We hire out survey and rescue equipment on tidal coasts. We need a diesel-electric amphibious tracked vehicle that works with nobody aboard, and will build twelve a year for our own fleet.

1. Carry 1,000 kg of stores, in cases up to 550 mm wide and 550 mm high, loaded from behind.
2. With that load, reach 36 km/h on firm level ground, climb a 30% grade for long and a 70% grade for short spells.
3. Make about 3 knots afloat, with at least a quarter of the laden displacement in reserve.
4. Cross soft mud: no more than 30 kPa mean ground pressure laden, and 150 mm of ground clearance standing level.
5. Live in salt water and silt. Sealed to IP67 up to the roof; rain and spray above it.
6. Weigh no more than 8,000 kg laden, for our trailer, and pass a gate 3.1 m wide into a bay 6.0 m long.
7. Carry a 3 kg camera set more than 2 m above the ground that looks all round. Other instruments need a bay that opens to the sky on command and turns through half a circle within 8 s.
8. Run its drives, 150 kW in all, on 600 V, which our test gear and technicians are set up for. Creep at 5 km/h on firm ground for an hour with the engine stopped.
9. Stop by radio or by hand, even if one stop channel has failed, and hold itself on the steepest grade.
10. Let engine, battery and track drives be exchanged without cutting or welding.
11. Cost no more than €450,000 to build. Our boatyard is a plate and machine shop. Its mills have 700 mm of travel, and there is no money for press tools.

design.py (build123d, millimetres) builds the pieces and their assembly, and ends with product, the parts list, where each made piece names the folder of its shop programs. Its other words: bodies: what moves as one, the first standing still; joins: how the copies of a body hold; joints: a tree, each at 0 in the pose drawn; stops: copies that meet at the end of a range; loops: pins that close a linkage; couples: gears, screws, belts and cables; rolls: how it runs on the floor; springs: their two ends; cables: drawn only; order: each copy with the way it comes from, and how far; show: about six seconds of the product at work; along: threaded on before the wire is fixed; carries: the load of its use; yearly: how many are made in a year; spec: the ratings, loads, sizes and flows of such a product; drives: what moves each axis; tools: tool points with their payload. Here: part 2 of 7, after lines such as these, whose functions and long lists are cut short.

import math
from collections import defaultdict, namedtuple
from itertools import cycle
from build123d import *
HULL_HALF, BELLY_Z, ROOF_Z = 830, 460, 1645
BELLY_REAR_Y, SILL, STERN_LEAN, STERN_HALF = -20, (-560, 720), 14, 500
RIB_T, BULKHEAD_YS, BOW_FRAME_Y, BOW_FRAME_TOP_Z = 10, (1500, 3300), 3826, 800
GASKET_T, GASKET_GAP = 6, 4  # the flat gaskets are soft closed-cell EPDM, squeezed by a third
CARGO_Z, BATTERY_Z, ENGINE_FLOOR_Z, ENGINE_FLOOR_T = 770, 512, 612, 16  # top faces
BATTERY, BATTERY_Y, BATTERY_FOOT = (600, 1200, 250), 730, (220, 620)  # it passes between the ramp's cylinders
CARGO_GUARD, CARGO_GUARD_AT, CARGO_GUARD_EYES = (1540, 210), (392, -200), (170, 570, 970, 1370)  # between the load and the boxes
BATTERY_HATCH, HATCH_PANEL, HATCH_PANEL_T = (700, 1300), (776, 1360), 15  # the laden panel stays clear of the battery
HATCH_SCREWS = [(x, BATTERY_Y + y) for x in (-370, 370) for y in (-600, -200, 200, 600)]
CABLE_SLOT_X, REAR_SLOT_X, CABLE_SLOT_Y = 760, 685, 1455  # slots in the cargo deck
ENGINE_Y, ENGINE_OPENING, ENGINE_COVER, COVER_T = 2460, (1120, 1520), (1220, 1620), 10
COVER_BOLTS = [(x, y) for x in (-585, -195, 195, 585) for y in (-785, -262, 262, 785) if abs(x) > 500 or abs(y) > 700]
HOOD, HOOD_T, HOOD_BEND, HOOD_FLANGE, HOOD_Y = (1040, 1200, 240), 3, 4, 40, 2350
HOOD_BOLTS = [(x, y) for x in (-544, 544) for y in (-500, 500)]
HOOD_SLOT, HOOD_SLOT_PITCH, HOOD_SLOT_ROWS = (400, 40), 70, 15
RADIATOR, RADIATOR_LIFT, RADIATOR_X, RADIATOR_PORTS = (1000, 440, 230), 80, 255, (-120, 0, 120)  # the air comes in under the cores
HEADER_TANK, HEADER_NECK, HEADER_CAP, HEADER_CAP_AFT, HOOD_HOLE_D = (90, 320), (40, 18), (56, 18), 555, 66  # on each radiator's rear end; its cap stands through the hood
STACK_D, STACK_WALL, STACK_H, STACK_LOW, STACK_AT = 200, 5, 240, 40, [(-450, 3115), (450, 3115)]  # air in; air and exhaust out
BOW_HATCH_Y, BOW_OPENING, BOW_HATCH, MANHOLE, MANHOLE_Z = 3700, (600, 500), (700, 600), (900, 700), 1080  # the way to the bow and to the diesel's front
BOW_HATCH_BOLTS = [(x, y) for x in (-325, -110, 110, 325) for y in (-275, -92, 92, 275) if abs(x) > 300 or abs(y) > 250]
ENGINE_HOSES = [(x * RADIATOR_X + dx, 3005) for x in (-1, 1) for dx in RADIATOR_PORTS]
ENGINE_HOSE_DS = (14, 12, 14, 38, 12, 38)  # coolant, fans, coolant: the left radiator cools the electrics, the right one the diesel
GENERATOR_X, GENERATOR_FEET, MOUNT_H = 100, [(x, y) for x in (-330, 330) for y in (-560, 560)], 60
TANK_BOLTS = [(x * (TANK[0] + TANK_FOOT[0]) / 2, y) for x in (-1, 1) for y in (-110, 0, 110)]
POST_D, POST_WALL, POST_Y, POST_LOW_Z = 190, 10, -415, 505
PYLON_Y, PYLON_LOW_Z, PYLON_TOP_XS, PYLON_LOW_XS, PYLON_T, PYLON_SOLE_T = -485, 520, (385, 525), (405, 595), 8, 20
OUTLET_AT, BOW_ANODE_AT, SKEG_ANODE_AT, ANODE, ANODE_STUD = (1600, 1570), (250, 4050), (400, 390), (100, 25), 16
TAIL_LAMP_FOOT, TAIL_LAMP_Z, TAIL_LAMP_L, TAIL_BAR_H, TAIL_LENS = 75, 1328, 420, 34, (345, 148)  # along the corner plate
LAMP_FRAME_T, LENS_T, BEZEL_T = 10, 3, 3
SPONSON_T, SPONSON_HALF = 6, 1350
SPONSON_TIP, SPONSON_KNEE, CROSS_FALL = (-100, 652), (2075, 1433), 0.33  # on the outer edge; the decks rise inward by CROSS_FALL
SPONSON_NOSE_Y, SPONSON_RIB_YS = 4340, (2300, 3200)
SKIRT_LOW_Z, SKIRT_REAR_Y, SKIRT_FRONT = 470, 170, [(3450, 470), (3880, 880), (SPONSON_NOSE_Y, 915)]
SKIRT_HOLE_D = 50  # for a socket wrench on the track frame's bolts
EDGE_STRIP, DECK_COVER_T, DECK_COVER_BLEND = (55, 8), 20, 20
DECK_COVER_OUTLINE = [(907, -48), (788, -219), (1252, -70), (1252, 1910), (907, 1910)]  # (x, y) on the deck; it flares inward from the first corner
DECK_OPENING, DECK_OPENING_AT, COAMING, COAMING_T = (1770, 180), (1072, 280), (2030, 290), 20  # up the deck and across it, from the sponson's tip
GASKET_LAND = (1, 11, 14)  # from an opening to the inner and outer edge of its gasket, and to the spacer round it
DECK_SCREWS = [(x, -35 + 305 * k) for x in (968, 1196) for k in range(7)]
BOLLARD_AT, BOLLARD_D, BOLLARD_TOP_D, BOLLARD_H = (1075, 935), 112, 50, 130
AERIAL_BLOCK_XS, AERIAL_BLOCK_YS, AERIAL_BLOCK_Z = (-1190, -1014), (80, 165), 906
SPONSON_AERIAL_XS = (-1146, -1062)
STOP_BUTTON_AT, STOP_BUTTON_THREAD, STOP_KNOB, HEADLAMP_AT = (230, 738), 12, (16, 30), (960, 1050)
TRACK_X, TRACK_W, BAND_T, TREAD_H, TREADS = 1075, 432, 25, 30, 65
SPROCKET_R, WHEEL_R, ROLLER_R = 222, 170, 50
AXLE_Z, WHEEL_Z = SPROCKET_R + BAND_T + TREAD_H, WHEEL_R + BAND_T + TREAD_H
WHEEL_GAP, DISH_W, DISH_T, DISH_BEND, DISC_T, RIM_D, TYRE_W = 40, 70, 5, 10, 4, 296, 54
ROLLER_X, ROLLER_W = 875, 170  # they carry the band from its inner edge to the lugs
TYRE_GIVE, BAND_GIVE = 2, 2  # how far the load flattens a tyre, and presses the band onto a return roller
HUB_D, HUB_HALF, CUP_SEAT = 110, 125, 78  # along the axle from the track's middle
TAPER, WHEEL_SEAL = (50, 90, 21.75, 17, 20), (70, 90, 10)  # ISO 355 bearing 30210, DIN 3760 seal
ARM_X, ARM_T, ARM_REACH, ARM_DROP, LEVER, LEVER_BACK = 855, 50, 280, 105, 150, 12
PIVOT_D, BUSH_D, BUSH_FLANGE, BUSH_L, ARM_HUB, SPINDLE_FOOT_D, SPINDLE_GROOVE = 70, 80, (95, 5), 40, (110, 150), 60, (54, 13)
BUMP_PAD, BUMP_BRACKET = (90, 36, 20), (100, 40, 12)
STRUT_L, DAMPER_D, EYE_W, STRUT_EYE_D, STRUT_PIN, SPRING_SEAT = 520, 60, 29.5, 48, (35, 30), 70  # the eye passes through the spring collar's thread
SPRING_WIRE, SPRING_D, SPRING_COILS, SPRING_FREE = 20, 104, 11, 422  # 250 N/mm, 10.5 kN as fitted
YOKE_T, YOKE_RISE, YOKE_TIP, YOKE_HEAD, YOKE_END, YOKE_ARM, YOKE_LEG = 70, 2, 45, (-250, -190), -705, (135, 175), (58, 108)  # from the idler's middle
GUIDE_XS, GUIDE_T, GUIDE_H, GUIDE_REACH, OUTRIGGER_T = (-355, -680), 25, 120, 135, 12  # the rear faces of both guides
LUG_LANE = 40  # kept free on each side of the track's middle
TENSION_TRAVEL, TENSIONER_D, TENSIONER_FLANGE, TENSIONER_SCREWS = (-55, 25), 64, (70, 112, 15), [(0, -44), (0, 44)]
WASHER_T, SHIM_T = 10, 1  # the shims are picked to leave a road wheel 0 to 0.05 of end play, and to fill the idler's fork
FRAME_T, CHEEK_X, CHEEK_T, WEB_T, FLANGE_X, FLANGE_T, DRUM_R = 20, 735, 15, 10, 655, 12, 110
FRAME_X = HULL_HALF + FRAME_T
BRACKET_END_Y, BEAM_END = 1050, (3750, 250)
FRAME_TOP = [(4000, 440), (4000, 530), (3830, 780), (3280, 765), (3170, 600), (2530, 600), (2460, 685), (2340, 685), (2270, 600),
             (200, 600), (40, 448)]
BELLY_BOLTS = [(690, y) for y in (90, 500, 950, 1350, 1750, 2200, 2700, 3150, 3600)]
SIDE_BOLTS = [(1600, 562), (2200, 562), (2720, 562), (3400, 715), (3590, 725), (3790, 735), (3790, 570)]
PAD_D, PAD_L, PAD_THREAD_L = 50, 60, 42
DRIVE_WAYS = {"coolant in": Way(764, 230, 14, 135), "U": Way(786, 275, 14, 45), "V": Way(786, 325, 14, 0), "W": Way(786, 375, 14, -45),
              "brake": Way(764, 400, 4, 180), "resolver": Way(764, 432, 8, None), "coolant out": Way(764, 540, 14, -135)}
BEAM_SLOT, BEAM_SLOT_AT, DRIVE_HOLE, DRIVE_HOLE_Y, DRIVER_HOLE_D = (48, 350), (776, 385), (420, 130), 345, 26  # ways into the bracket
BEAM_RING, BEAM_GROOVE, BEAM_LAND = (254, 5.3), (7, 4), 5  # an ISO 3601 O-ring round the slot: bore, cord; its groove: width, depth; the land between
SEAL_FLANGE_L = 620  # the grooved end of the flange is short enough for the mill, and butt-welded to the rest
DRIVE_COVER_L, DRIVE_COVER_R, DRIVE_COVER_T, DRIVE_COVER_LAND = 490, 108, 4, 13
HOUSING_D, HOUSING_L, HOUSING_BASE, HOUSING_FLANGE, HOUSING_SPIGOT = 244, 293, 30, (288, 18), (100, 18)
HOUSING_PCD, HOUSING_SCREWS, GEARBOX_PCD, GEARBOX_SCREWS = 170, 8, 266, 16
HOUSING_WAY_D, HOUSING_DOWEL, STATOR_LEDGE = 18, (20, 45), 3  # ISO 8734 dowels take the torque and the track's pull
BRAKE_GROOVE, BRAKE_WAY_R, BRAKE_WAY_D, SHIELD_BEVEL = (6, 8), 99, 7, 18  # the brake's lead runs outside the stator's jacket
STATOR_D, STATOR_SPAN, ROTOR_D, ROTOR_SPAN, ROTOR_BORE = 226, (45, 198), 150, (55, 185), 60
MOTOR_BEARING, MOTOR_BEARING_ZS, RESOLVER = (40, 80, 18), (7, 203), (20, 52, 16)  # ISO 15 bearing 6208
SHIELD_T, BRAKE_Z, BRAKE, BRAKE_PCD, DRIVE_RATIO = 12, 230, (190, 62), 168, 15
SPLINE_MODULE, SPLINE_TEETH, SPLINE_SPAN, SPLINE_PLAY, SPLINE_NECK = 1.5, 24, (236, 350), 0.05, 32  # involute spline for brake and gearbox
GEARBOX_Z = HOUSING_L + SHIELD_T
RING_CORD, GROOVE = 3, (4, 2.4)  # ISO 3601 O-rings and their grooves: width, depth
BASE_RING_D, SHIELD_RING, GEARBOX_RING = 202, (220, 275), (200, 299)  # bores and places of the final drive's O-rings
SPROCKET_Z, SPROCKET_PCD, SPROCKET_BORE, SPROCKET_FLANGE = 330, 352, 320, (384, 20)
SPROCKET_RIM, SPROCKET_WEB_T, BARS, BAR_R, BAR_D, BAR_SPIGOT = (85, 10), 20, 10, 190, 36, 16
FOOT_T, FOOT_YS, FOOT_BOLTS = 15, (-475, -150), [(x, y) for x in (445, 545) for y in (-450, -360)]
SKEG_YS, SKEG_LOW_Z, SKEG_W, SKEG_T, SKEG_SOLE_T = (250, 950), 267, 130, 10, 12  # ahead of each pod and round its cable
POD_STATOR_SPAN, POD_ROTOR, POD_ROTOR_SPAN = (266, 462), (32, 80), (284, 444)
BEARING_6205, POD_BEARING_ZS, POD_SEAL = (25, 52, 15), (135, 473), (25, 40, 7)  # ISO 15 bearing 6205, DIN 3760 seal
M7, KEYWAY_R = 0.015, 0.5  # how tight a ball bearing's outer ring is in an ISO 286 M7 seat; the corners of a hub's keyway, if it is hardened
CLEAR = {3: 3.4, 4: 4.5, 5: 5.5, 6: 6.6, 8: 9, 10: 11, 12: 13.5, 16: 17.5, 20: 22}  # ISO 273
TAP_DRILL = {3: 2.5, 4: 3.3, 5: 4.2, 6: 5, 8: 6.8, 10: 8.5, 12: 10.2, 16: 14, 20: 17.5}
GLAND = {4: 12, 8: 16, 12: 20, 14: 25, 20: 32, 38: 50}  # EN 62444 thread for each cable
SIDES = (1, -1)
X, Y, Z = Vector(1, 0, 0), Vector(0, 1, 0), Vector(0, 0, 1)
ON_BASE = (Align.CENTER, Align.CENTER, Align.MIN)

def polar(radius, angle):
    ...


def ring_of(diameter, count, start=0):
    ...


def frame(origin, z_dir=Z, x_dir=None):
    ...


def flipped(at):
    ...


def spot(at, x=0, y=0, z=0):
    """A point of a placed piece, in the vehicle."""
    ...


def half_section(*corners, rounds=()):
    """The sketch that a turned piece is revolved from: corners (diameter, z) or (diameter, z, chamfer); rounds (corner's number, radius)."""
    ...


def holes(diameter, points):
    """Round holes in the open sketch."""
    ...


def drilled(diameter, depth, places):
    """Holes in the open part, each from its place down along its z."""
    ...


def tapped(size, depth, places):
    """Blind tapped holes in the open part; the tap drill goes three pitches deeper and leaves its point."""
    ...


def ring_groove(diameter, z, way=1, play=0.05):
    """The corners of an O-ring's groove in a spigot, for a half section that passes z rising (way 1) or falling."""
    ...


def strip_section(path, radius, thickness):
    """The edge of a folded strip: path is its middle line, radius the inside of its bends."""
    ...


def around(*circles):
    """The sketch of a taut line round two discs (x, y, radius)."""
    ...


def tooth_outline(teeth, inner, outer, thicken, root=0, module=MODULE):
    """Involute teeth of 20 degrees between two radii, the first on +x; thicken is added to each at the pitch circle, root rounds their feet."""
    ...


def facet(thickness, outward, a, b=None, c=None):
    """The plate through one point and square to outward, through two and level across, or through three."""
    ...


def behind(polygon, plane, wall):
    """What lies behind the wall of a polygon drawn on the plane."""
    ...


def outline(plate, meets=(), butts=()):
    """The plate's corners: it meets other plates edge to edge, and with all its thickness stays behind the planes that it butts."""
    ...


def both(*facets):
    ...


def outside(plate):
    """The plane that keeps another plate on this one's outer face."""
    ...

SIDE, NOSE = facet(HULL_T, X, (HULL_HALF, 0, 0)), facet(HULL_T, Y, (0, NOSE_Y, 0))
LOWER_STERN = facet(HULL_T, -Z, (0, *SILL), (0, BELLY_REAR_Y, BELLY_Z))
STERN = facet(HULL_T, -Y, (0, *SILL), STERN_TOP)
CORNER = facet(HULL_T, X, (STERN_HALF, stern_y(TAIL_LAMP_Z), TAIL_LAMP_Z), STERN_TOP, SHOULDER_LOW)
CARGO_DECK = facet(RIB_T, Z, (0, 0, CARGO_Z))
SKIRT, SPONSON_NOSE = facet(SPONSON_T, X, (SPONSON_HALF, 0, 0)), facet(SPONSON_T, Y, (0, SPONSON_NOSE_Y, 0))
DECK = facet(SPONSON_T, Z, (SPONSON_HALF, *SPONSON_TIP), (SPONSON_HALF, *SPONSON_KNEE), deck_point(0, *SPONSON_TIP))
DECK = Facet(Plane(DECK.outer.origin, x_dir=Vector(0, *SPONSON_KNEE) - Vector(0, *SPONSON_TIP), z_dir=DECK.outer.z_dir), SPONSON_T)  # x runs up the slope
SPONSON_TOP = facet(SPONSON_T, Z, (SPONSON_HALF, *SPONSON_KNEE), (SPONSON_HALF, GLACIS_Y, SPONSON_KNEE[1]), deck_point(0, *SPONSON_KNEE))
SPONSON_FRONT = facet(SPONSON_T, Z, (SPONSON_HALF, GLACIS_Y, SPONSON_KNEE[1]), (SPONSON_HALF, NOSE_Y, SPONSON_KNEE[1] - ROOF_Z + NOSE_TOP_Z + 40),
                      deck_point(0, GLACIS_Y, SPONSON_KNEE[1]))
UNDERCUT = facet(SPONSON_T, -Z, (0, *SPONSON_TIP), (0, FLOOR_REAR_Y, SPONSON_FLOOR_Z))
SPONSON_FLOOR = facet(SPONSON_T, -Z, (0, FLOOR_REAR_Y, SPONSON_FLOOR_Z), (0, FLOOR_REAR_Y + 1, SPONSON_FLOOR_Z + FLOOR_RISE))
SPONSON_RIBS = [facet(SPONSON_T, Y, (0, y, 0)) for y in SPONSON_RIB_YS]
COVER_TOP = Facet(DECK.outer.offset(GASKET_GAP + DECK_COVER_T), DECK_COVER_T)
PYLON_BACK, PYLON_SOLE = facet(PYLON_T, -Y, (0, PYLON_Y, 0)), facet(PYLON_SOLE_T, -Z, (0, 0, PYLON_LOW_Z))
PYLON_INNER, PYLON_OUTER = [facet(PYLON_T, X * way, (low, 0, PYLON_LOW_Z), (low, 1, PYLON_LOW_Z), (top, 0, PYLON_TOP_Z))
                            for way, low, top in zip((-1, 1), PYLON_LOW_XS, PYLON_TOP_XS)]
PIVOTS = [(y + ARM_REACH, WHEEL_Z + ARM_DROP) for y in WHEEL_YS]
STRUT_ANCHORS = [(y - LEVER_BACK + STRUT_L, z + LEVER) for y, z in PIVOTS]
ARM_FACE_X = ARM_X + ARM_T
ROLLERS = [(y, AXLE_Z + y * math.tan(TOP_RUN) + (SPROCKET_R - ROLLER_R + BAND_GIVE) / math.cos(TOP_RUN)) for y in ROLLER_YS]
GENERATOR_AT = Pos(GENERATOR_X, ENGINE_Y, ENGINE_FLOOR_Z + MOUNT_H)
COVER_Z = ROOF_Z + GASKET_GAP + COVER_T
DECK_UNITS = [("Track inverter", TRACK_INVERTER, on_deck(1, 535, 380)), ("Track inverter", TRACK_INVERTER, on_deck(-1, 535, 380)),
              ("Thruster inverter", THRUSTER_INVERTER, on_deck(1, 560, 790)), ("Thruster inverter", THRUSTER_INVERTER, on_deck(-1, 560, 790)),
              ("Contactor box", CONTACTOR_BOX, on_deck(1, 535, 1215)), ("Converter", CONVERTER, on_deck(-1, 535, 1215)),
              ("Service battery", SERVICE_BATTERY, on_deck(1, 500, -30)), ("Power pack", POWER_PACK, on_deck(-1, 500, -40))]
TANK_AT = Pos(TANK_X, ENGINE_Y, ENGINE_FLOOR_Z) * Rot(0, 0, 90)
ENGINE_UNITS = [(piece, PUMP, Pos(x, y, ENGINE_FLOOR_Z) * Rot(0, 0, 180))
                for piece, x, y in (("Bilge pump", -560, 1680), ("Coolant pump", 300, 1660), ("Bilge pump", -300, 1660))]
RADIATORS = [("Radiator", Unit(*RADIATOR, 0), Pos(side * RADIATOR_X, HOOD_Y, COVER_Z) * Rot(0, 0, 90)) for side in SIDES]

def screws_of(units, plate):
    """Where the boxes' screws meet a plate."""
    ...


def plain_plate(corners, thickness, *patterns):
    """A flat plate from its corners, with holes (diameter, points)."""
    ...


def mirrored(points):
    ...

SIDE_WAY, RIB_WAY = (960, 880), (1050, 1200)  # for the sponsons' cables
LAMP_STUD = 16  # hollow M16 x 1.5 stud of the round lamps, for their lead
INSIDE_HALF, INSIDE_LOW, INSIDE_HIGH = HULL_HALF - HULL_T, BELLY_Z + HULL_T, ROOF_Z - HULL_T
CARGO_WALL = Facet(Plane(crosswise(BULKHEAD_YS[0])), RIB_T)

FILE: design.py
def make_engine_frame():
    with BuildPart() as rib:
        with BuildSketch():
            with Locations((0, INSIDE_LOW)):
                Rectangle(2 * INSIDE_HALF, ENGINE_FLOOR_Z - ENGINE_FLOOR_T - INSIDE_LOW, align=(Align.CENTER, Align.MIN))
            holes(60, [(x, INSIDE_LOW + 64) for x in range(-600, 601, 200)])
            holes(30, mirrored([(100, INSIDE_LOW)]))  # limber holes
        extrude(amount=RIB_T)
    return rib.part


def make_battery_rail():
    with BuildPart() as rail:
        Box(BATTERY[0] - 80, 50, BATTERY_Z - INSIDE_LOW, align=(Align.CENTER, Align.CENTER, Align.MAX))
        tapped(12, 24, mirrored([(BATTERY_FOOT[0], 0)]))
    return rail.part


def bolt_pad_section():
    return half_section((0, 0), (PAD_D, 0), (PAD_D, -PAD_L, 2), (0, -PAD_L))


def make_bolt_pad():
    """Its thread is blind, so that no water follows the track frame's bolts. Hull and frames are drilled to one jig after welding."""
    with BuildPart() as pad:
        revolve(bolt_pad_section(), Axis.Z)
        tapped(20, PAD_THREAD_L, [(0, 0, 0)])
    return pad.part


def make_cargo_deck():
    walls = [f.inner for f in (STERN, *both(SIDE, CORNER))] + [outside(CARGO_WALL)]
    with BuildPart() as deck:
        with BuildSketch():
            Polygon(*outline(CARGO_DECK, butts=walls), align=None)
            with Locations((0, BATTERY_Y)):
                RectangleRounded(*BATTERY_HATCH, 10, mode=Mode.SUBTRACT)
            with Locations(*mirrored([(CABLE_SLOT_X, 770)])):
                SlotOverall(1360, 70, rotation=90, mode=Mode.SUBTRACT)
            with Locations(*mirrored([(REAR_SLOT_X, -40)])):
                SlotOverall(300, 60, rotation=90, mode=Mode.SUBTRACT)
            with Locations((0, CABLE_SLOT_Y)):
                SlotOverall(780, 60, mode=Mode.SUBTRACT)
            holes(8, HATCH_SCREWS + screws_of(DECK_UNITS, CARGO_DECK))
        extrude(amount=RIB_T)
    return deck.part


def make_cargo_panel():
    with BuildPart() as panel:
        with BuildSketch():
            RectangleRounded(*HATCH_PANEL, 15)
            holes(CLEAR[8], [(x, y - BATTERY_Y) for x, y in HATCH_SCREWS])
            with Locations((0, 520), (0, -520)):
                SlotOverall(110, 30, mode=Mode.SUBTRACT)  # hand holes
        extrude(amount=HATCH_PANEL_T)
    return panel.part


def make_cargo_guard():
    """Keeps the load off the boxes; its eyes take the straps."""
    length, height = CARGO_GUARD
    with BuildPart() as guard:
        with BuildSketch():
            Rectangle(length, height, align=Align.MIN)
            fillet(vertices().group_by(Axis.Y)[-1], 50)
            with Locations(*[(y, height - 45) for y in CARGO_GUARD_EYES]):
                SlotOverall(70, 30, mode=Mode.SUBTRACT)
        extrude(amount=RIB_T)
    return guard.part


def make_engine_floor():
    floor = facet(ENGINE_FLOOR_T, Z, (0, 0, ENGINE_FLOOR_Z))
    y0, y1 = BULKHEAD_YS[0] + RIB_T + 50, BULKHEAD_YS[1] - 120
    return plain_plate([(-750, y0), (520, y0), (520, y1), (-750, y1)], ENGINE_FLOOR_T, (8, screws_of(ENGINE_UNITS, floor)),
                       (12, [floor.flat(spot(TANK_AT, *p)) for p in TANK_BOLTS]), (16, [floor.flat(spot(GENERATOR_AT, *p)) for p in GENERATOR_FEET]))


def round_opening(opening, margin, mode=Mode.ADD):
    RectangleRounded(opening[0] + 2 * margin, opening[1] + 2 * margin, 40 + margin, mode=mode)


def hatch_gasket(opening):
    with BuildPart() as gasket:
        with BuildSketch():
            round_opening(opening, GASKET_LAND[1])
            round_opening(opening, GASKET_LAND[0], Mode.SUBTRACT)
        extrude(amount=GASKET_T)
    return gasket.part


def hatch_spacer(opening, cover, bolts):
    """The cover's bolts clamp through it, outside the gasket."""
    with BuildPart() as spacer:
        with BuildSketch():
            RectangleRounded(*cover, 50)
            round_opening(opening, GASKET_LAND[2], Mode.SUBTRACT)
            holes(CLEAR[10], bolts)
        extrude(amount=GASKET_GAP)
    return spacer.part


def make_engine_gasket():
    return hatch_gasket(ENGINE_OPENING)


def make_engine_spacer():
    return hatch_spacer(ENGINE_OPENING, ENGINE_COVER, COVER_BOLTS)


def make_bow_gasket():
    return hatch_gasket(BOW_OPENING)


def make_bow_spacer():
    return hatch_spacer(BOW_OPENING, BOW_HATCH, BOW_HATCH_BOLTS)


def make_bow_hatch():
    with BuildPart() as hatch:
        with BuildSketch():
            RectangleRounded(*BOW_HATCH, 50)
            holes(CLEAR[10], BOW_HATCH_BOLTS)
        extrude(amount=COVER_T)
    return hatch.part


def make_engine_cover():
    top = facet(COVER_T, Z, (0, ENGINE_Y, COVER_Z))
    with BuildPart() as cover:
        with BuildSketch():
            RectangleRounded(*ENGINE_COVER, 50)
            holes(CLEAR[10], COVER_BOLTS)
            holes(STACK_D + 0.4, top.plan(STACK_AT))
            for point, hose in zip(top.plan(ENGINE_HOSES), ENGINE_HOSE_DS):
                holes(GLAND[hose], [point])
            holes(8, screws_of(RADIATORS, top) + top.plan([(x, HOOD_Y + y) for x, y in HOOD_BOLTS]))
        extrude(amount=COVER_T)
    return cover.part


HOOD_PATH = [(x * side, z) for side in (-1, 1) for x, z in [(HOOD[0] / 2 + HOOD_FLANGE, HOOD_T / 2), ((HOOD[0] - HOOD_T) / 2, HOOD_T / 2),
                                                            ((HOOD[0] - HOOD_T) / 2, HOOD[2] - HOOD_T / 2)][::-side]]
HOOD_SLOTS = [(side * RADIATOR_X, (k - HOOD_SLOT_ROWS // 2) * HOOD_SLOT_PITCH) for side in SIDES for k in range(HOOD_SLOT_ROWS)]
HOOD_HOLES = mirrored([(RADIATOR_X, -HEADER_CAP_AFT)])


def make_radiator_hood():
    with BuildPart() as hood:
        with BuildSketch(Plane.XZ):
            add(strip_section(HOOD_PATH, HOOD_BEND, HOOD_T))
        extrude(amount=HOOD[1] / 2, both=True)
        with BuildSketch():
            with Locations(*HOOD_SLOTS):
                SlotOverall(*HOOD_SLOT)
            with Locations(*HOOD_BOLTS):
                Circle(CLEAR[8] / 2)
            with Locations(*HOOD_HOLES):
                Circle(HOOD_HOLE_D / 2)
        extrude(amount=HOOD[2], mode=Mode.SUBTRACT)
    return hood.part


def mitred_tube(diameter, wall, length, mitre):
    """A tube on z = 0 whose top is cut through the axis at length and rises toward +x."""
    with BuildPart() as tube:
        with BuildSketch():
            Circle(diameter / 2)
            Circle(diameter / 2 - wall, mode=Mode.SUBTRACT)
        extrude(amount=length + diameter)
        split(bisect_by=Plane((0, 0, length), z_dir=(-math.tan(math.radians(mitre)), 0, 1)), keep=Keep.BOTTOM)
    return tube.part


def make_stack():
    return mitred_tube(STACK_D, STACK_WALL, STACK_H, 0)


POST_L = LOWER_STERN.under(0, POST_Y).Z - POST_LOW_Z - RIB_T
POST_MITRE = math.degrees(math.atan2(SILL[1] - BELLY_Z, BELLY_REAR_Y - SILL[0]))


def make_stern_post():
    return mitred_tube(POST_D, POST_WALL, POST_L, POST_MITRE)


def make_stern_post_cap():
    with BuildPart() as cap:
        with BuildSketch():
            Circle(POST_D / 2 - 3)
            holes(12.5, [(0, 0)])  # drain
        extrude(amount=RIB_T)
    return cap.part


def make_pylon_back():
    return plain_plate(outline(PYLON_BACK, [PYLON_INNER, PYLON_OUTER], [PYLON_SOLE.inner, outside(LOWER_STERN)]), PYLON_T)


def make_pylon_inner_wall():
    return plain_plate(outline(PYLON_INNER, [PYLON_BACK], [PYLON_SOLE.inner, outside(LOWER_STERN), Plane((0, -200, 0), z_dir=Y)]), PYLON_T)


def make_pylon_outer_wall():
    return plain_plate(outline(PYLON_OUTER, [PYLON_BACK], [PYLON_SOLE.inner, outside(LOWER_STERN), Plane((0, -200, 0), z_dir=Y)]), PYLON_T)


def make_pylon_sole():
    return plain_plate(outline(PYLON_SOLE, butts=[PYLON_BACK.outer, PYLON_INNER.outer.offset(2), PYLON_OUTER.outer.offset(8), outside(LOWER_STERN)]),
                       PYLON_SOLE_T, (12, PYLON_SOLE.plan(FOOT_BOLTS)))


SKEG_SOLE = Vector(0, SKEG_YS[0] - SKEG_YS[1], SKEG_LOW_Z - BELLY_Z)


def make_skeg_side():
    aft, fore = SKEG_YS
    return plain_plate([(aft, SKEG_LOW_Z), (fore, BELLY_Z), (aft, BELLY_Z)], SKEG_T, (ANODE_STUD, [SKEG_ANODE_AT]))


def make_skeg_sole():
    """Lifts the hull over what would strike the pod."""
    return strip(SKEG_SOLE.length, SKEG_W, SKEG_SOLE_T)


LENS_OUTLINE = [(0, 0), (TAIL_LENS[0], 0), (TAIL_LENS[0], 8), (0, TAIL_LENS[1])]
LENS_SCREWS = [(12, 12), (TAIL_LENS[0] - 50, 12), (12, TAIL_LENS[1] - 22)]


def lamp_rim(thickness, screw_d):
    with BuildPart() as rim:
        with BuildSketch():
            Polygon(*LENS_OUTLINE, align=None)
            Polygon((24, 22), (TAIL_LENS[0] - 120, 22), (24, TAIL_LENS[1] - 45), align=None, mode=Mode.SUBTRACT)
            holes(screw_d, LENS_SCREWS)
        extrude(amount=thickness)
    return rim.part


def make_tail_lamp_frame():
    return lamp_rim(LAMP_FRAME_T, 5)


def make_tail_lamp_bezel():
    return lamp_rim(BEZEL_T, CLEAR[5])


def make_tail_lamp_lens():
    return plain_plate(LENS_OUTLINE, LENS_T, (CLEAR[5], LENS_SCREWS))


# ---------------------------------------------------------------- Sponsons

def beside_hull(plate, corners):
    """The sketch of a sponson plate, scribed to the hull's side and corner."""
    with BuildSketch() as sketch:
        Polygon(*corners, align=None)
        for face in (plate.inner, plate.outer):
            Polygon(*behind(behind(outline(plate), face, SIDE.outer), face, CORNER.outer), align=None, mode=Mode.SUBTRACT)
    return sketch.sketch


STERN_EDGE = Plane((STERN_HALF + 110, 0, 0), z_dir=-X)  # where the sponson's point is cut off


def make_sponson_deck():
    with BuildPart() as deck:
        with BuildSketch():
            add(beside_hull(DECK, outline(DECK, [SKIRT, SPONSON_TOP, UNDERCUT], [STERN_EDGE])))
            with Locations(DECK_OPENING_AT):
                round_opening(DECK_OPENING, 0, Mode.SUBTRACT)
            holes(CLEAR[10], DECK.plan(DECK_SCREWS))
        extrude(amount=SPONSON_T)
    return deck.part


def make_sponson_undercut():
    with BuildPart() as plate:
        extrude(beside_hull(UNDERCUT, outline(UNDERCUT, [SKIRT, DECK, SPONSON_FLOOR], [STERN_EDGE])), amount=SPONSON_T)
    return plate.part


def make_sponson_floor():
    with BuildPart() as plate:
        extrude(beside_hull(SPONSON_FLOOR, outline(SPONSON_FLOOR, [UNDERCUT, SPONSON_NOSE], [SKIRT.inner, STERN_EDGE])), amount=SPONSON_T)
    return plate.part


def make_sponson_top():
    return plain_plate(outline(SPONSON_TOP, [SKIRT, DECK, SPONSON_FRONT], [outside(SIDE)]), SPONSON_T)


def make_sponson_front():
    return plain_plate(outline(SPONSON_FRONT, [SKIRT, SPONSON_TOP, SPONSON_NOSE], [outside(SIDE)]), SPONSON_T)


HEADLAMP = Vector(HEADLAMP_AT[0], SPONSON_NOSE_Y, HEADLAMP_AT[1])


def make_sponson_nose():
    return plain_plate(outline(SPONSON_NOSE, [SKIRT, SPONSON_FRONT, SPONSON_FLOOR], [outside(SIDE)]), SPONSON_T, (LAMP_STUD, [SPONSON_NOSE.flat(HEADLAMP)]))


def sponson_rib(rib):
    return plain_plate(outline(rib, butts=[SKIRT.inner, SPONSON_TOP.inner, SPONSON_FLOOR.inner, outside(SIDE)]), SPONSON_T, (240, [rib.flat((RIB_WAY[0], 0, RIB_WAY[1]))]))


def make_sponson_rear_rib():
    return sponson_rib(SPONSON_RIBS[0])


def make_sponson_front_rib():
    return sponson_rib(SPONSON_RIBS[1])


def skirt(*patterns):
    top = sorted(outline(SKIRT, [DECK, SPONSON_TOP, SPONSON_FRONT, UNDERCUT, SPONSON_FLOOR], [SPONSON_NOSE.outer]), key=lambda p: p.X)
    upper = [top[0]] + [p for p in top[2:] if p.Y > SPONSON_FLOOR.under(0, p.X).Z + 2 * SPONSON_T]
    return plain_plate([*upper, *SKIRT_FRONT[::-1], (SKIRT_REAR_Y, SKIRT_LOW_Z)], SPONSON_T, (SKIRT_HOLE_D, SIDE_BOLTS[:-2]), *patterns)


def make_right_skirt():
    return skirt((STOP_BUTTON_THREAD + 0.2, [STOP_BUTTON_AT]))  # panel hole for a 12 mm switch


def make_left_skirt():
    return skirt()


EDGE_STRIP_L = math.dist(SPONSON_TIP, SPONSON_KNEE) - 40


def make_edge_strip():
    with BuildPart() as strip:
        Box(EDGE_STRIP_L, *EDGE_STRIP, align=Align.MIN)
    return strip.part


def make_coaming():
    """Frames the opening from below, and takes the cover's screws."""
    with BuildPart() as rim:
        with BuildSketch():
            with Locations(DECK_OPENING_AT):
                RectangleRounded(*COAMING, 20)
                round_opening(DECK_OPENING, 0, Mode.SUBTRACT)
            holes(10, DECK.plan(DECK_SCREWS))
        extrude(amount=COAMING_T)
    return rim.part


def make_sponson_gasket():
    return hatch_gasket(DECK_OPENING)


AERIAL_WAYS = [Vector(x, sum(AERIAL_BLOCK_YS) / 2) for x in SPONSON_AERIAL_XS]
AERIAL_WAY_D = 24


def sponson_cover_outline():
    """The sketch that the cover and its spacer share."""
    corners = DECK.plan(DECK_COVER_OUTLINE)
    with BuildSketch() as shape:
        Polygon(*corners, align=None)
        fillet(shape.vertices().sort_by_distance(corners[0])[0], DECK_COVER_BLEND)
        holes(CLEAR[10], DECK.plan(DECK_SCREWS))
    return shape.sketch


def make_sponson_spacer():
    """The cover's screws clamp through it, outside the gasket."""
    with BuildPart() as spacer:
        with BuildSketch():
            add(sponson_cover_outline())
            with Locations(DECK_OPENING_AT):
                round_opening(DECK_OPENING, GASKET_LAND[2], Mode.SUBTRACT)
        extrude(amount=GASKET_GAP)
    return spacer.part


def sponson_cover(side):
    """A flat plate, thick enough for its bollard. On the left the aerials' leads pass through it."""
    with BuildPart() as cover:
        with BuildSketch():
            add(sponson_cover_outline())
        extrude(amount=DECK_COVER_T)
        if side < 0:
            drilled(AERIAL_WAY_D, DECK_COVER_T, [(*DECK.flat(COVER_TOP.under(-p.X, p.Y) - Z * DECK_COVER_T / 2), DECK_COVER_T) for p in AERIAL_WAYS])
            mirror(about=Plane.XZ, mode=Mode.REPLACE)
    return cover.part


def make_right_sponson_cover():
    return sponson_cover(1)


def make_left_sponson_cover():
    return sponson_cover(-1)


DECK_TILT = math.degrees(math.acos(DECK.outer.z_dir.Z))
BOLLARD_FOOT = 36  # stock under the middle of the slanted sole
BOLLARD_FOOT_D = BOLLARD_D + (BOLLARD_D - BOLLARD_TOP_D) * BOLLARD_FOOT / BOLLARD_H


def bollard_section():
    return half_section((0, -BOLLARD_FOOT), (BOLLARD_FOOT_D, -BOLLARD_FOOT), (BOLLARD_TOP_D, BOLLARD_H), (0, BOLLARD_H), rounds=[(2, 8)])


def make_bollard():
    with BuildPart() as cone:
        revolve(bollard_section(), Axis.Z)
        split(bisect_by=Plane.XY.rotated((0, DECK_TILT, 0)), keep=Keep.TOP)
    return cone.part


AERIAL_BLOCK_AT = Pos(sum(AERIAL_BLOCK_XS) / 2, sum(AERIAL_BLOCK_YS) / 2, AERIAL_BLOCK_Z)
AERIAL_BLOCK = (AERIAL_BLOCK_XS[1] - AERIAL_BLOCK_XS[0], AERIAL_BLOCK_YS[1] - AERIAL_BLOCK_YS[0], 120)
AERIAL_BLOCK_SOLE = Plane(AERIAL_BLOCK_AT.inverse() * Location(COVER_TOP.twin.outer))
AERIAL_STUD = 12


def make_aerial_block():
    with BuildPart() as block:
        Box(*AERIAL_BLOCK, align=(Align.CENTER, Align.CENTER, Align.MAX))
        split(bisect_by=AERIAL_BLOCK_SOLE, keep=Keep.TOP)
        places = [(x - AERIAL_BLOCK_AT.position.X, 0) for x in SPONSON_AERIAL_XS]
        drilled(TAP_DRILL[AERIAL_STUD], AERIAL_BLOCK[2], places)
        drilled(AERIAL_STUD, 20, places)
    return block.part


# ---------------------------------------------------------------- Track frames

DRUM_LOW_Z, FLANGE_Z = AXLE_Z - DRUM_R, BELLY_Z - FLANGE_T
BEAM_W = HULL_HALF - CHEEK_X - CHEEK_T
PIN_HOLE, BOSS_SPIGOT = PIVOT_D + 0.2, 40
HOUSING_SCREWS_AT, HOUSING_DOWELS = ring_of(HOUSING_PCD, HOUSING_SCREWS, 22.5), ring_of(HOUSING_PCD, 2, 90)
HOUSING_WAYS = [polar(HOUSING_PCD / 2, way.angle) for way in DRIVE_WAYS.values() if way.angle is not None]
DRIVE_COVER_SCREWS = [Vector(y, AXLE_Z) + Vector(polar(DRIVE_COVER_R - DRIVE_COVER_LAND, angle))
                      for y, angles in ((0, range(90, 271, 45)), (DRIVE_COVER_L, range(-90, 91, 45)), *[(DRIVE_COVER_L * k / 4, (90, -90)) for k in (1, 2, 3)])
                      for angle in angles]


def make_frame_side_plate():
    with BuildPart() as plate:
        with BuildSketch():
            Polygon((0, DRUM_LOW_Z), (BRACKET_END_Y, DRUM_LOW_Z), BEAM_END, *FRAME_TOP, (0, FLANGE_Z), align=None)
            with Locations((0, AXLE_Z)):
                Circle(DRUM_R)
                Circle(HOUSING_SPIGOT[0] / 2 + 0.5, mode=Mode.SUBTRACT)
                holes(CLEAR[16], HOUSING_SCREWS_AT)
                holes(HOUSING_DOWEL[0], HOUSING_DOWELS)
                holes(HOUSING_WAY_D, HOUSING_WAYS)
            holes(PIN_HOLE, PIVOTS)
            holes(BOSS_SPIGOT + 0.4, [*STRUT_ANCHORS, *ROLLERS])
            holes(CLEAR[20], SIDE_BOLTS)
        extrude(amount=FRAME_T)
    return plate.part


def make_bracket_cheek():
    with BuildPart() as cheek:
        with BuildSketch():
            with Locations((0, DRUM_LOW_Z)):
                Rectangle(BRACKET_END_Y, FLANGE_Z - DRUM_LOW_Z, align=Align.MIN)
            with Locations((0, AXLE_Z)):
                Circle(DRUM_R)
                holes(DRIVER_HOLE_D, HOUSING_SCREWS_AT)
            with Locations((DRIVE_HOLE_Y, AXLE_Z)):
                SlotOverall(*DRIVE_HOLE, mode=Mode.SUBTRACT)
            holes(8, DRIVE_COVER_SCREWS)
            holes(PIN_HOLE, PIVOTS[:1])
        extrude(amount=CHEEK_T)
    return cheek.part


def make_drive_cover():
    """Lies on flange sealant; behind it are the final drive's screws and its lines."""
    with BuildPart() as cover:
        with BuildSketch():
            with Locations((DRIVE_COVER_L / 2, AXLE_Z)):
                SlotCenterToCenter(DRIVE_COVER_L, 2 * DRIVE_COVER_R)
            holes(CLEAR[8], DRIVE_COVER_SCREWS)
        extrude(amount=DRIVE_COVER_T)
    return cover.part


def make_bracket_wrap():
    """Rolled round the drum and on along the bracket's underside."""
    with BuildPart() as wrap:
        with BuildSketch():
            Circle(DRUM_R)
            Circle(DRUM_R - WEB_T, mode=Mode.SUBTRACT)
            split(bisect_by=Plane.YZ, keep=Keep.BOTTOM)
            with Locations((0, -DRUM_R)):
                Rectangle(BRACKET_END_Y, WEB_T, align=Align.MIN)
        extrude(amount=BEAM_W / 2, both=True)
    return wrap.part


def strip(length, width, thickness):
    with BuildPart() as plate:
        Box(length, width, thickness, align=(Align.MIN, Align.CENTER, Align.MIN))
    return plate.part


def make_bracket_back():
    return strip(FLANGE_Z - AXLE_Z - DRUM_R + WEB_T, BEAM_W, WEB_T)


BEAM_SOLE = Vector(0, BEAM_END[0] - BRACKET_END_Y, BEAM_END[1] - DRUM_LOW_Z)

def make_beam_web():
    return plain_plate([(BRACKET_END_Y, DRUM_LOW_Z), BEAM_END, (BEAM_END[0], FLANGE_Z), (BRACKET_END_Y, FLANGE_Z)], WEB_T, (PIN_HOLE, PIVOTS[1:]))


def make_beam_sole():
    return strip(BEAM_SOLE.length - 1, BEAM_W, WEB_T)


def make_beam_end():
    return strip(FLANGE_Z - BEAM_END[1], BEAM_W, WEB_T)


def beam_slot(margin=0, mode=Mode.ADD):
    return RectangleRounded(BEAM_SLOT[0] + 2 * margin, BEAM_SLOT[1] + 2 * margin, 10 + margin, mode=mode)


def flange_plan(start, end):
    Polygon((FLANGE_X, start), (HULL_HALF, start), (HULL_HALF, end), (FLANGE_X, end), align=None)
    holes(CLEAR[20], [(x, y) for x, y in BELLY_BOLTS if start < y < end])


def make_beam_flange():
    with BuildPart() as flange:
        with BuildSketch():
            flange_plan(SEAL_FLANGE_L, BEAM_END[0] + WEB_T)
        extrude(amount=FLANGE_T)
    return flange.part


def seal_flange(side):
    """The rear end of the beam's flange. Its O-ring keeps the sea out of beam and motor, while steel and aluminium slide on each other with heat."""
    width, depth = BEAM_GROOVE
    with BuildPart() as flange:
        with BuildSketch():
            flange_plan(0, SEAL_FLANGE_L)
            with Locations(BEAM_SLOT_AT):
                beam_slot(mode=Mode.SUBTRACT)
        extrude(amount=FLANGE_T)
        with BuildSketch(Plane.XY.offset(FLANGE_T)):
            with Locations(BEAM_SLOT_AT):
                beam_slot(BEAM_LAND + width)
                beam_slot(BEAM_LAND, Mode.SUBTRACT)
        extrude(amount=-depth, mode=Mode.SUBTRACT)
        if side < 0:
            mirror(about=Plane.YZ, mode=Mode.REPLACE)
    return flange.part


def make_right_seal_flange():
    return seal_flange(1)


def make_left_seal_flange():
    return seal_flange(-1)



PIVOT_END = ARM_X + ARM_HUB[1] + BUSH_FLANGE[1] + 0.6 - FRAME_X


def make_pivot_pin():
    """Welded to the side plate inside the open beam, and then to the web, so that the face under the bush stays flat; z = 0 is that face."""
    inner = CHEEK_X - FRAME_X - 8
    with BuildPart() as pin:
        revolve(half_section((0, inner), (PIVOT_D - 0.16, inner, 2), (PIVOT_D - 0.16, PIVOT_END, 1), (0, PIVOT_END)), Axis.Z)
        tapped(20, 34, [(0, 0, PIVOT_END)])
    return pin.part


ARM_CLAMPS = [(-0.75 * ARM_REACH, -0.75 * ARM_DROP), (-0.35 * ARM_REACH, -0.35 * ARM_DROP), (-0.6 * LEVER_BACK, 0.6 * LEVER)]  # hold it down for boring


ARM_ROOT_R, ARM_TIP_R, ARM_L, ARM_SLANT = 76, 48, math.hypot(ARM_REACH, ARM_DROP), math.degrees(math.atan2(ARM_DROP, ARM_REACH))
SET_SCREW_AT = Pos(-ARM_REACH, -ARM_DROP, ARM_T / 2) * Rot(0, 0, 180 + ARM_SLANT) * Rot(0, 90, 0)  # on the spindle's axis, z toward the arm's tip


def make_road_arm():
    """A bell crank about its pivot: the long leg carries the wheel, the short one the strut."""
    wheel, lever = (-ARM_REACH, -ARM_DROP), (-LEVER_BACK, LEVER)
    with BuildPart() as arm:
        with BuildSketch():
            add(around((0, 0, ARM_ROOT_R), (*wheel, ARM_TIP_R)))
            add(around((0, 0, 52), (*lever, 32)))
            holes(ARM_HUB[0] + 0.2, [(0, 0)])
            holes(SPINDLE_FOOT_D, [wheel])
            holes(STRUT_PIN[0], [lever])
            holes(CLEAR[8], ARM_CLAMPS)
        extrude(amount=ARM_T)
        drilled(12, ARM_TIP_R, [SET_SCREW_AT * Pos(0, 0, ARM_TIP_R + 1)])
    return arm.part


NIPPLE_AT = frame((ARM_HUB[0] / 2, 0, ARM_HUB[1] / 2 + 10), X)


def make_arm_hub():
    """Welded through the arm; grease fills it between the two bushes."""
    outside, length = ARM_HUB
    with BuildPart() as hub:
        revolve(half_section((BUSH_D, 0, 1), (outside, 0, 1), (outside, length, 1), (BUSH_D, length, 1)), Axis.Z)
        drilled(6, outside / 4, [NIPPLE_AT])
    return hub.part


def make_lever_pin():
    """Welded through the arm; z = 0 is the arm's outer face."""
    diameter, length = STRUT_PIN[0] - 0.1, STRUT_PIN[1]
    with BuildPart() as pin:
        revolve(half_section((0, 5 - ARM_T), (diameter, 5 - ARM_T, 1), (diameter, length, 1), (0, length)), Axis.Z)
        tapped(20, 29, [(0, 0, length)])
    return pin.part


def make_arm_bush():
    flange, thick = BUSH_FLANGE
    with BuildPart() as bush:
        revolve(half_section((PIVOT_D, thick, 1), (flange, thick, 0.5), (flange, 0), (BUSH_D + 0.09, 0), (BUSH_D + 0.09, -BUSH_L, 1), (PIVOT_D, -BUSH_L, 0.5)), Axis.Z)
    return bush.part


def end_washer(diameter, bolt, thickness=WASHER_T):
    with BuildPart() as washer:
        with BuildSketch():
            Circle(diameter / 2)
            holes(CLEAR[bolt], [(0, 0)])
        extrude(amount=thickness)
    return washer.part


def make_pivot_washer():
    return end_washer(ARM_HUB[0], 20)


def make_spindle_washer():
    return end_washer(62, 20)


CONE_BACK, CUP_BORE = CUP_SEAT + TAPER[2], TAPER[1] - 0.04
CONE_SEAT, SPINDLE_PRESS_D = TAPER[0] - 0.02, SPINDLE_FOOT_D + 0.08


def make_spindle():
    """z = 0 is the track's middle. The foot is pressed into the arm, whose set screw stands in its groove."""
    face, (groove, width), end = ARM_FACE_X - TRACK_X, SPINDLE_GROOVE, CONE_BACK - SHIM_T
    near, far = face - (ARM_T + width) / 2, face - (ARM_T - width) / 2
    with BuildPart() as spindle:
        revolve(half_section((0, face - ARM_T + 1), (SPINDLE_PRESS_D, face - ARM_T + 1, 2), (SPINDLE_PRESS_D, near), (groove, near), (groove, far), (SPINDLE_PRESS_D, far),
                             (SPINDLE_PRESS_D, face), (76, face), (76, -HUB_HALF - 4, 1), (WHEEL_SEAL[0], -HUB_HALF - 4), (WHEEL_SEAL[0], -CONE_BACK - 3, 2), (60, -CONE_BACK - 3),
                             (60, -CONE_BACK), (CONE_SEAT, -CONE_BACK), (CONE_SEAT, end, 1.5), (0, end)), Axis.Z)
        tapped(20, 34, [(0, 0, end)])
    return spindle.part


def make_wheel_hub():
    bore, waist = CUP_BORE, 80
    with BuildPart() as hub:
        revolve(half_section((bore, -HUB_HALF, 1), (HUB_D, -HUB_HALF, 1), (HUB_D, HUB_HALF, 1), (bore, HUB_HALF, 1), (bore, CUP_SEAT), (waist, CUP_SEAT),
                             (waist, -CUP_SEAT), (bore, -CUP_SEAT)), Axis.Z)
    return hub.part


def make_wheel_dish():
    hole, inside = HUB_D + 0.2, RIM_D - 2 * DISH_T
    with BuildPart() as dish:
        revolve(half_section((hole, 0), (RIM_D, 0), (RIM_D, DISH_W), (inside, DISH_W), (inside, DISH_T), (hole, DISH_T), rounds=[(1, DISH_BEND + DISH_T), (4, DISH_BEND)]), Axis.Z)
    return dish.part


def make_wheel_disc():
    """Closes the dish to a box."""
    with BuildPart() as disc:
        with BuildSketch():
            Circle(RIM_D / 2 - DISH_T - 0.2)
            holes(HUB_D + 0.2, [(0, 0)])
        extrude(amount=DISC_T)
    return disc.part


def make_tyre():
    with BuildPart() as tyre:
        revolve(half_section((RIM_D, 0), (2 * (WHEEL_R + TYRE_GIVE), 5), (2 * (WHEEL_R + TYRE_GIVE), TYRE_W - 5), (RIM_D, TYRE_W)), Axis.Z)
    return tyre.part


def make_wheel_cap():
    plug = CUP_BORE + 0.1
    with BuildPart() as cap:
        revolve(half_section((80, -9, 0.5), (plug, -9, 1), (plug, 0), (104, 0), (104, 10, 5), (0, 10), (0, 5), (80, 5)), Axis.Z)
    return cap.part


def make_strut_boss():
    """z = 0 is the frame's outer face."""
    top, pin = ARM_FACE_X - FRAME_X, STRUT_PIN[0] - 0.1
    with BuildPart() as boss:
        revolve(half_section((0, 2 - FRAME_T), (BOSS_SPIGOT, 2 - FRAME_T, 1), (BOSS_SPIGOT, 0), (60, 0), (60, top, 3), (pin, top), (pin, top + STRUT_PIN[1], 1), (0, top + STRUT_PIN[1])), Axis.Z)
        tapped(20, 29, [(0, 0, top + STRUT_PIN[1])])
    return boss.part


SPRING_L = STRUT_L - 2 * SPRING_SEAT


def make_road_spring():
    with BuildPart() as spring:
        Cylinder(SPRING_D / 2, SPRING_L, align=ON_BASE)
        Cylinder(SPRING_D / 2 - SPRING_WIRE, SPRING_L, align=ON_BASE, mode=Mode.SUBTRACT)
    return spring.part


def make_bump_bracket():
    return strip(BUMP_BRACKET[1], BUMP_BRACKET[0], BUMP_BRACKET[2])


ROLLER_Z, ROLLER_FLOAT, ROLLER_SEAT = ROLLER_X - FRAME_X, 0.4, BEARING_6205[1] - M7


ROLLER_PIN_END = ROLLER_Z + ROLLER_W + ROLLER_FLOAT


def roller_pin_section():
    seat = BEARING_6205[0] - 0.03
    return half_section((0, 2 - FRAME_T), (BOSS_SPIGOT, 2 - FRAME_T, 1), (BOSS_SPIGOT, 0), (48, 0), (48, ROLLER_Z - 3, 1), (31, ROLLER_Z - 3), (31, ROLLER_Z), (seat, ROLLER_Z),
                        (seat, ROLLER_PIN_END, 1), (0, ROLLER_PIN_END))


def make_roller_pin():
    with BuildPart() as pin:
        revolve(roller_pin_section(), Axis.Z)
        tapped(10, 20, [(0, 0, ROLLER_PIN_END)])
    return pin.part


def make_return_roller():
    seat, width = ROLLER_SEAT, BEARING_6205[2]
    with BuildPart() as roller:
        revolve(half_section((seat, 0, 1), (2 * ROLLER_R, 0, 4), (2 * ROLLER_R, ROLLER_W, 4), (seat, ROLLER_W, 1), (seat, ROLLER_W - width), (45, ROLLER_W - width), (45, width), (seat, width)), Axis.Z)
    return roller.part


AXLE_HOLE = TAPER[0] + 0.5


def make_idler_yoke():
    """A fork about the idler's middle, x forward. Its legs slide in the guides, and the tensioner between them pushes on its head."""
    (back, front), (arm_in, arm_out), (leg_in, leg_out) = YOKE_HEAD, YOKE_ARM, YOKE_LEG
    half = [(front, arm_in), (YOKE_TIP, arm_in), (YOKE_TIP, arm_out), (front - 20, arm_out), (back, arm_out - 30), (back, leg_out), (YOKE_END, leg_out), (YOKE_END, leg_in), (back, leg_in)]
    with BuildPart() as yoke:
        with BuildSketch():
            Polygon(*half, *[(x, -y) for x, y in half[::-1]], align=None)
            fillet(vertices().filter_by(lambda v: (round(v.X), round(abs(v.Y))) in (half[0], half[5], half[8])), 12)
        extrude(amount=YOKE_T / 2, both=True)
        drilled(AXLE_HOLE, 2 * arm_out, [frame((0, arm_out, 0), Y)])
        drilled(CLEAR[16], front - back, [frame((front, 0, 0), X)])
    return yoke.part


OUTRIGGER_ROOT = FRAME_X - TRACK_X


def make_idler_guide():
    """Stands out from the frame; x runs outward from the track's middle."""
    with BuildPart() as guide:
        with BuildSketch():
            with Locations((OUTRIGGER_ROOT, 0)):
                Rectangle(GUIDE_REACH - OUTRIGGER_ROOT, GUIDE_H, align=(Align.MIN, Align.CENTER))
            with Locations(*mirrored([(sum(YOKE_LEG) / 2, 0)])):
                Rectangle(YOKE_LEG[1] - YOKE_LEG[0] + 2.4, YOKE_T + 1, mode=Mode.SUBTRACT)
            holes(TENSIONER_D + 0.6, [(0, 0)])
            holes(10, TENSIONER_SCREWS)
        extrude(amount=GUIDE_T)
    return guide.part


OUTRIGGER_L = GUIDE_XS[0] - GUIDE_XS[1] - GUIDE_T


def make_outrigger_plate():
    """Boxes the two guides together from below."""
    return strip(OUTRIGGER_L, GUIDE_REACH - OUTRIGGER_ROOT, OUTRIGGER_T)


def make_outrigger_top():
    """Ends short of the track's lugs."""
    return strip(OUTRIGGER_L, -LUG_LANE - OUTRIGGER_ROOT, OUTRIGGER_T)


AXLE_END = 2 - YOKE_ARM[1]


def idler_axle_section():
    face = YOKE_ARM[1]
    return half_section((0, AXLE_END), (CONE_SEAT, AXLE_END, 1.5), (CONE_SEAT, face), (62, face), (62, face + 8, 1), (0, face + 8))


def make_idler_axle():
    with BuildPart() as axle:
        revolve(idler_axle_section(), Axis.Z)
        tapped(20, 34, [flipped(Pos(0, 0, AXLE_END))])
    return axle.part


def make_idler_sleeve():
    """Bears on a bearing's cone, and is the land of its seal."""
    bore, end = TAPER[0] + 0.1, YOKE_ARM[0] - SHIM_T
    with BuildPart() as sleeve:
        revolve(half_section((bore, CONE_BACK, 0.5), (60, CONE_BACK), (60, CONE_BACK + 3), (WHEEL_SEAL[0], CONE_BACK + 3, 2), (WHEEL_SEAL[0], end, 0.5), (bore, end, 1)), Axis.Z)
    return sleeve.part


CONE_FRONT, IDLER_SPACER_D = CONE_BACK - TAPER[4], 62


def make_idler_spacer():
    """Takes the axle bolt's pull from cone to cone; it is faced to leave the bearings 0 to 0.05 of end play."""
    bore = TAPER[0] + 0.2
    with BuildPart() as spacer:
        revolve(half_section((bore, -CONE_FRONT, 0.5), (IDLER_SPACER_D, -CONE_FRONT, 0.5), (IDLER_SPACER_D, CONE_FRONT, 0.5), (bore, CONE_FRONT, 0.5)), Axis.Z)
    return spacer.part


# ---------------------------------------------------------------- Final drive

BASE_GROOVE_D = BASE_RING_D + RING_CORD  # its middle


def housing_section():
    (flange, flange_t), (spigot, spigot_l), bearing = HOUSING_FLANGE, HOUSING_SPIGOT, MOTOR_BEARING[1] - 0.02
    return half_section((RESOLVER[1] + 0.1, -spigot_l, 1), (spigot, -spigot_l, 1), (spigot, 0), (HOUSING_D, 0, 10), (HOUSING_D, HOUSING_L - flange_t), (flange, HOUSING_L - flange_t, 1),
                        (flange, HOUSING_L, 1), (STATOR_D, HOUSING_L, 1), (STATOR_D, STATOR_SPAN[0]), (STATOR_D - 2 * STATOR_LEDGE, STATOR_SPAN[0]), (STATOR_D - 2 * STATOR_LEDGE, HOUSING_BASE),
                        (bearing, HOUSING_BASE, 1), (bearing, MOTOR_BEARING_ZS[0]), (68, MOTOR_BEARING_ZS[0]), (68, 3), (RESOLVER[1] + 0.1, 3))


def make_motor_housing():
    with BuildPart() as housing:
        revolve(housing_section(), Axis.Z)
        with BuildSketch():
            Circle((BASE_GROOVE_D + GROOVE[0]) / 2)
            holes(BASE_GROOVE_D - GROOVE[0], [(0, 0)])
        extrude(amount=GROOVE[1], mode=Mode.SUBTRACT)
        drilled(CLEAR[12], HOUSING_FLANGE[1], [(*p, HOUSING_L) for p in ring_of(GEARBOX_PCD, GEARBOX_SCREWS, 22.5)])
        for diameter, points in ((16, HOUSING_SCREWS_AT), (HOUSING_DOWEL[0], HOUSING_DOWELS), (HOUSING_WAY_D, HOUSING_WAYS)):
            drilled(diameter, HOUSING_BASE, [(*p, HOUSING_BASE) for p in points])
    return housing.part


SHIELD_BORE = 206


def make_motor_shield():
    """Its bearing floats, so that the shaft can grow with heat."""
    z0, bearing, play = MOTOR_BEARING_ZS[1], MOTOR_BEARING[1] + 0.03, 0.15
    with BuildPart() as shield:
        revolve(half_section((bearing, z0, 1), (STATOR_D - play, z0, SHIELD_BEVEL), *ring_groove(STATOR_D, SHIELD_RING[1], play=play), (STATOR_D - play, HOUSING_L),
                             (HOUSING_FLANGE[0], HOUSING_L, 1), (HOUSING_FLANGE[0], GEARBOX_Z, 1),
                             (SHIELD_BORE, GEARBOX_Z, 1), (SHIELD_BORE, BRAKE_Z), (68, BRAKE_Z, 1), (68, z0 + MOTOR_BEARING[2] + 0.2), (bearing, z0 + MOTOR_BEARING[2] + 0.2)), Axis.Z)
        drilled(CLEAR[12], SHIELD_T, [(*p, GEARBOX_Z) for p in ring_of(GEARBOX_PCD, GEARBOX_SCREWS, 22.5)])
        drilled(8, BRAKE_Z - z0, [(*p, BRAKE_Z) for p in ring_of(BRAKE_PCD, 4, 45)])
        drilled(BRAKE_WAY_D, BRAKE_Z - z0, [(*polar(BRAKE_WAY_R, DRIVE_WAYS["brake"].angle), BRAKE_Z)])
    return shield.part


MOTOR_SEATS, POD_SEATS = (MOTOR_BEARING[0] + 0.01, ROTOR_BORE + 0.06), (BEARING_6205[0] + 0.01, POD_ROTOR[0] + 0.04)  # ground for the bearings (k5) and the rotor


SPLINE_D = SPLINE_MODULE * (SPLINE_TEETH + 2)


def motor_shaft_section():
    (seat, rotor), (z0, z1), width = MOTOR_SEATS, MOTOR_BEARING_ZS, MOTOR_BEARING[2]
    tail, (start, end) = RESOLVER[0] - 0.08, SPLINE_SPAN
    return half_section((0, -16), (tail, -16, 1), (tail, 1), (seat, 1, 1), (seat, z0 + width), (49, z0 + width), (49, ROTOR_SPAN[0] - 10), (70, ROTOR_SPAN[0] - 10, 1),
                        (70, ROTOR_SPAN[0], 1), (rotor, ROTOR_SPAN[0]), (rotor, ROTOR_SPAN[1] + 2, 2), (49, ROTOR_SPAN[1] + 2), (49, z1), (seat, z1),
                        (seat, z1 + width), (SPLINE_D, z1 + width + 1), (SPLINE_NECK, z1 + width + 1), (SPLINE_NECK, start), (SPLINE_D, start), (SPLINE_D, end, 1), (0, end))


def make_motor_shaft():
    """The hob runs out in the neck behind the spline."""
    start, end = SPLINE_SPAN
    with BuildPart() as shaft:
        revolve(motor_shaft_section(), Axis.Z)
        with BuildSketch(Plane.XY.offset(start)):
            Circle(SPLINE_D / 2 + 0.1)
            add(tooth_outline(SPLINE_TEETH, SPLINE_D / 2 - 2.25 * SPLINE_MODULE, SPLINE_D / 2 + 0.2, -SPLINE_PLAY, 0.4 * SPLINE_MODULE, SPLINE_MODULE), mode=Mode.SUBTRACT)
        extrude(amount=end - start, mode=Mode.SUBTRACT)
    return shaft.part


def spline_bore(z0, z1):
    """The spline in a hub of the open part."""
    with BuildSketch(Plane.XY.offset(z0)) as bore:
        add(tooth_outline(SPLINE_TEETH, SPLINE_D / 2 - 2.5, SPLINE_D / 2 + 0.3, SPLINE_PLAY, module=SPLINE_MODULE))
    extrude(bore.sketch, amount=z1 - z0, mode=Mode.SUBTRACT)


WEB_D = 2 * (SPROCKET_R - SPROCKET_RIM[1])
INNER_WEB_Z = TRACK_X - FRAME_X - WHEEL_GAP / 2  # its face toward the lugs
BAR_L = SPROCKET_Z - SPROCKET_WEB_T - INNER_WEB_Z
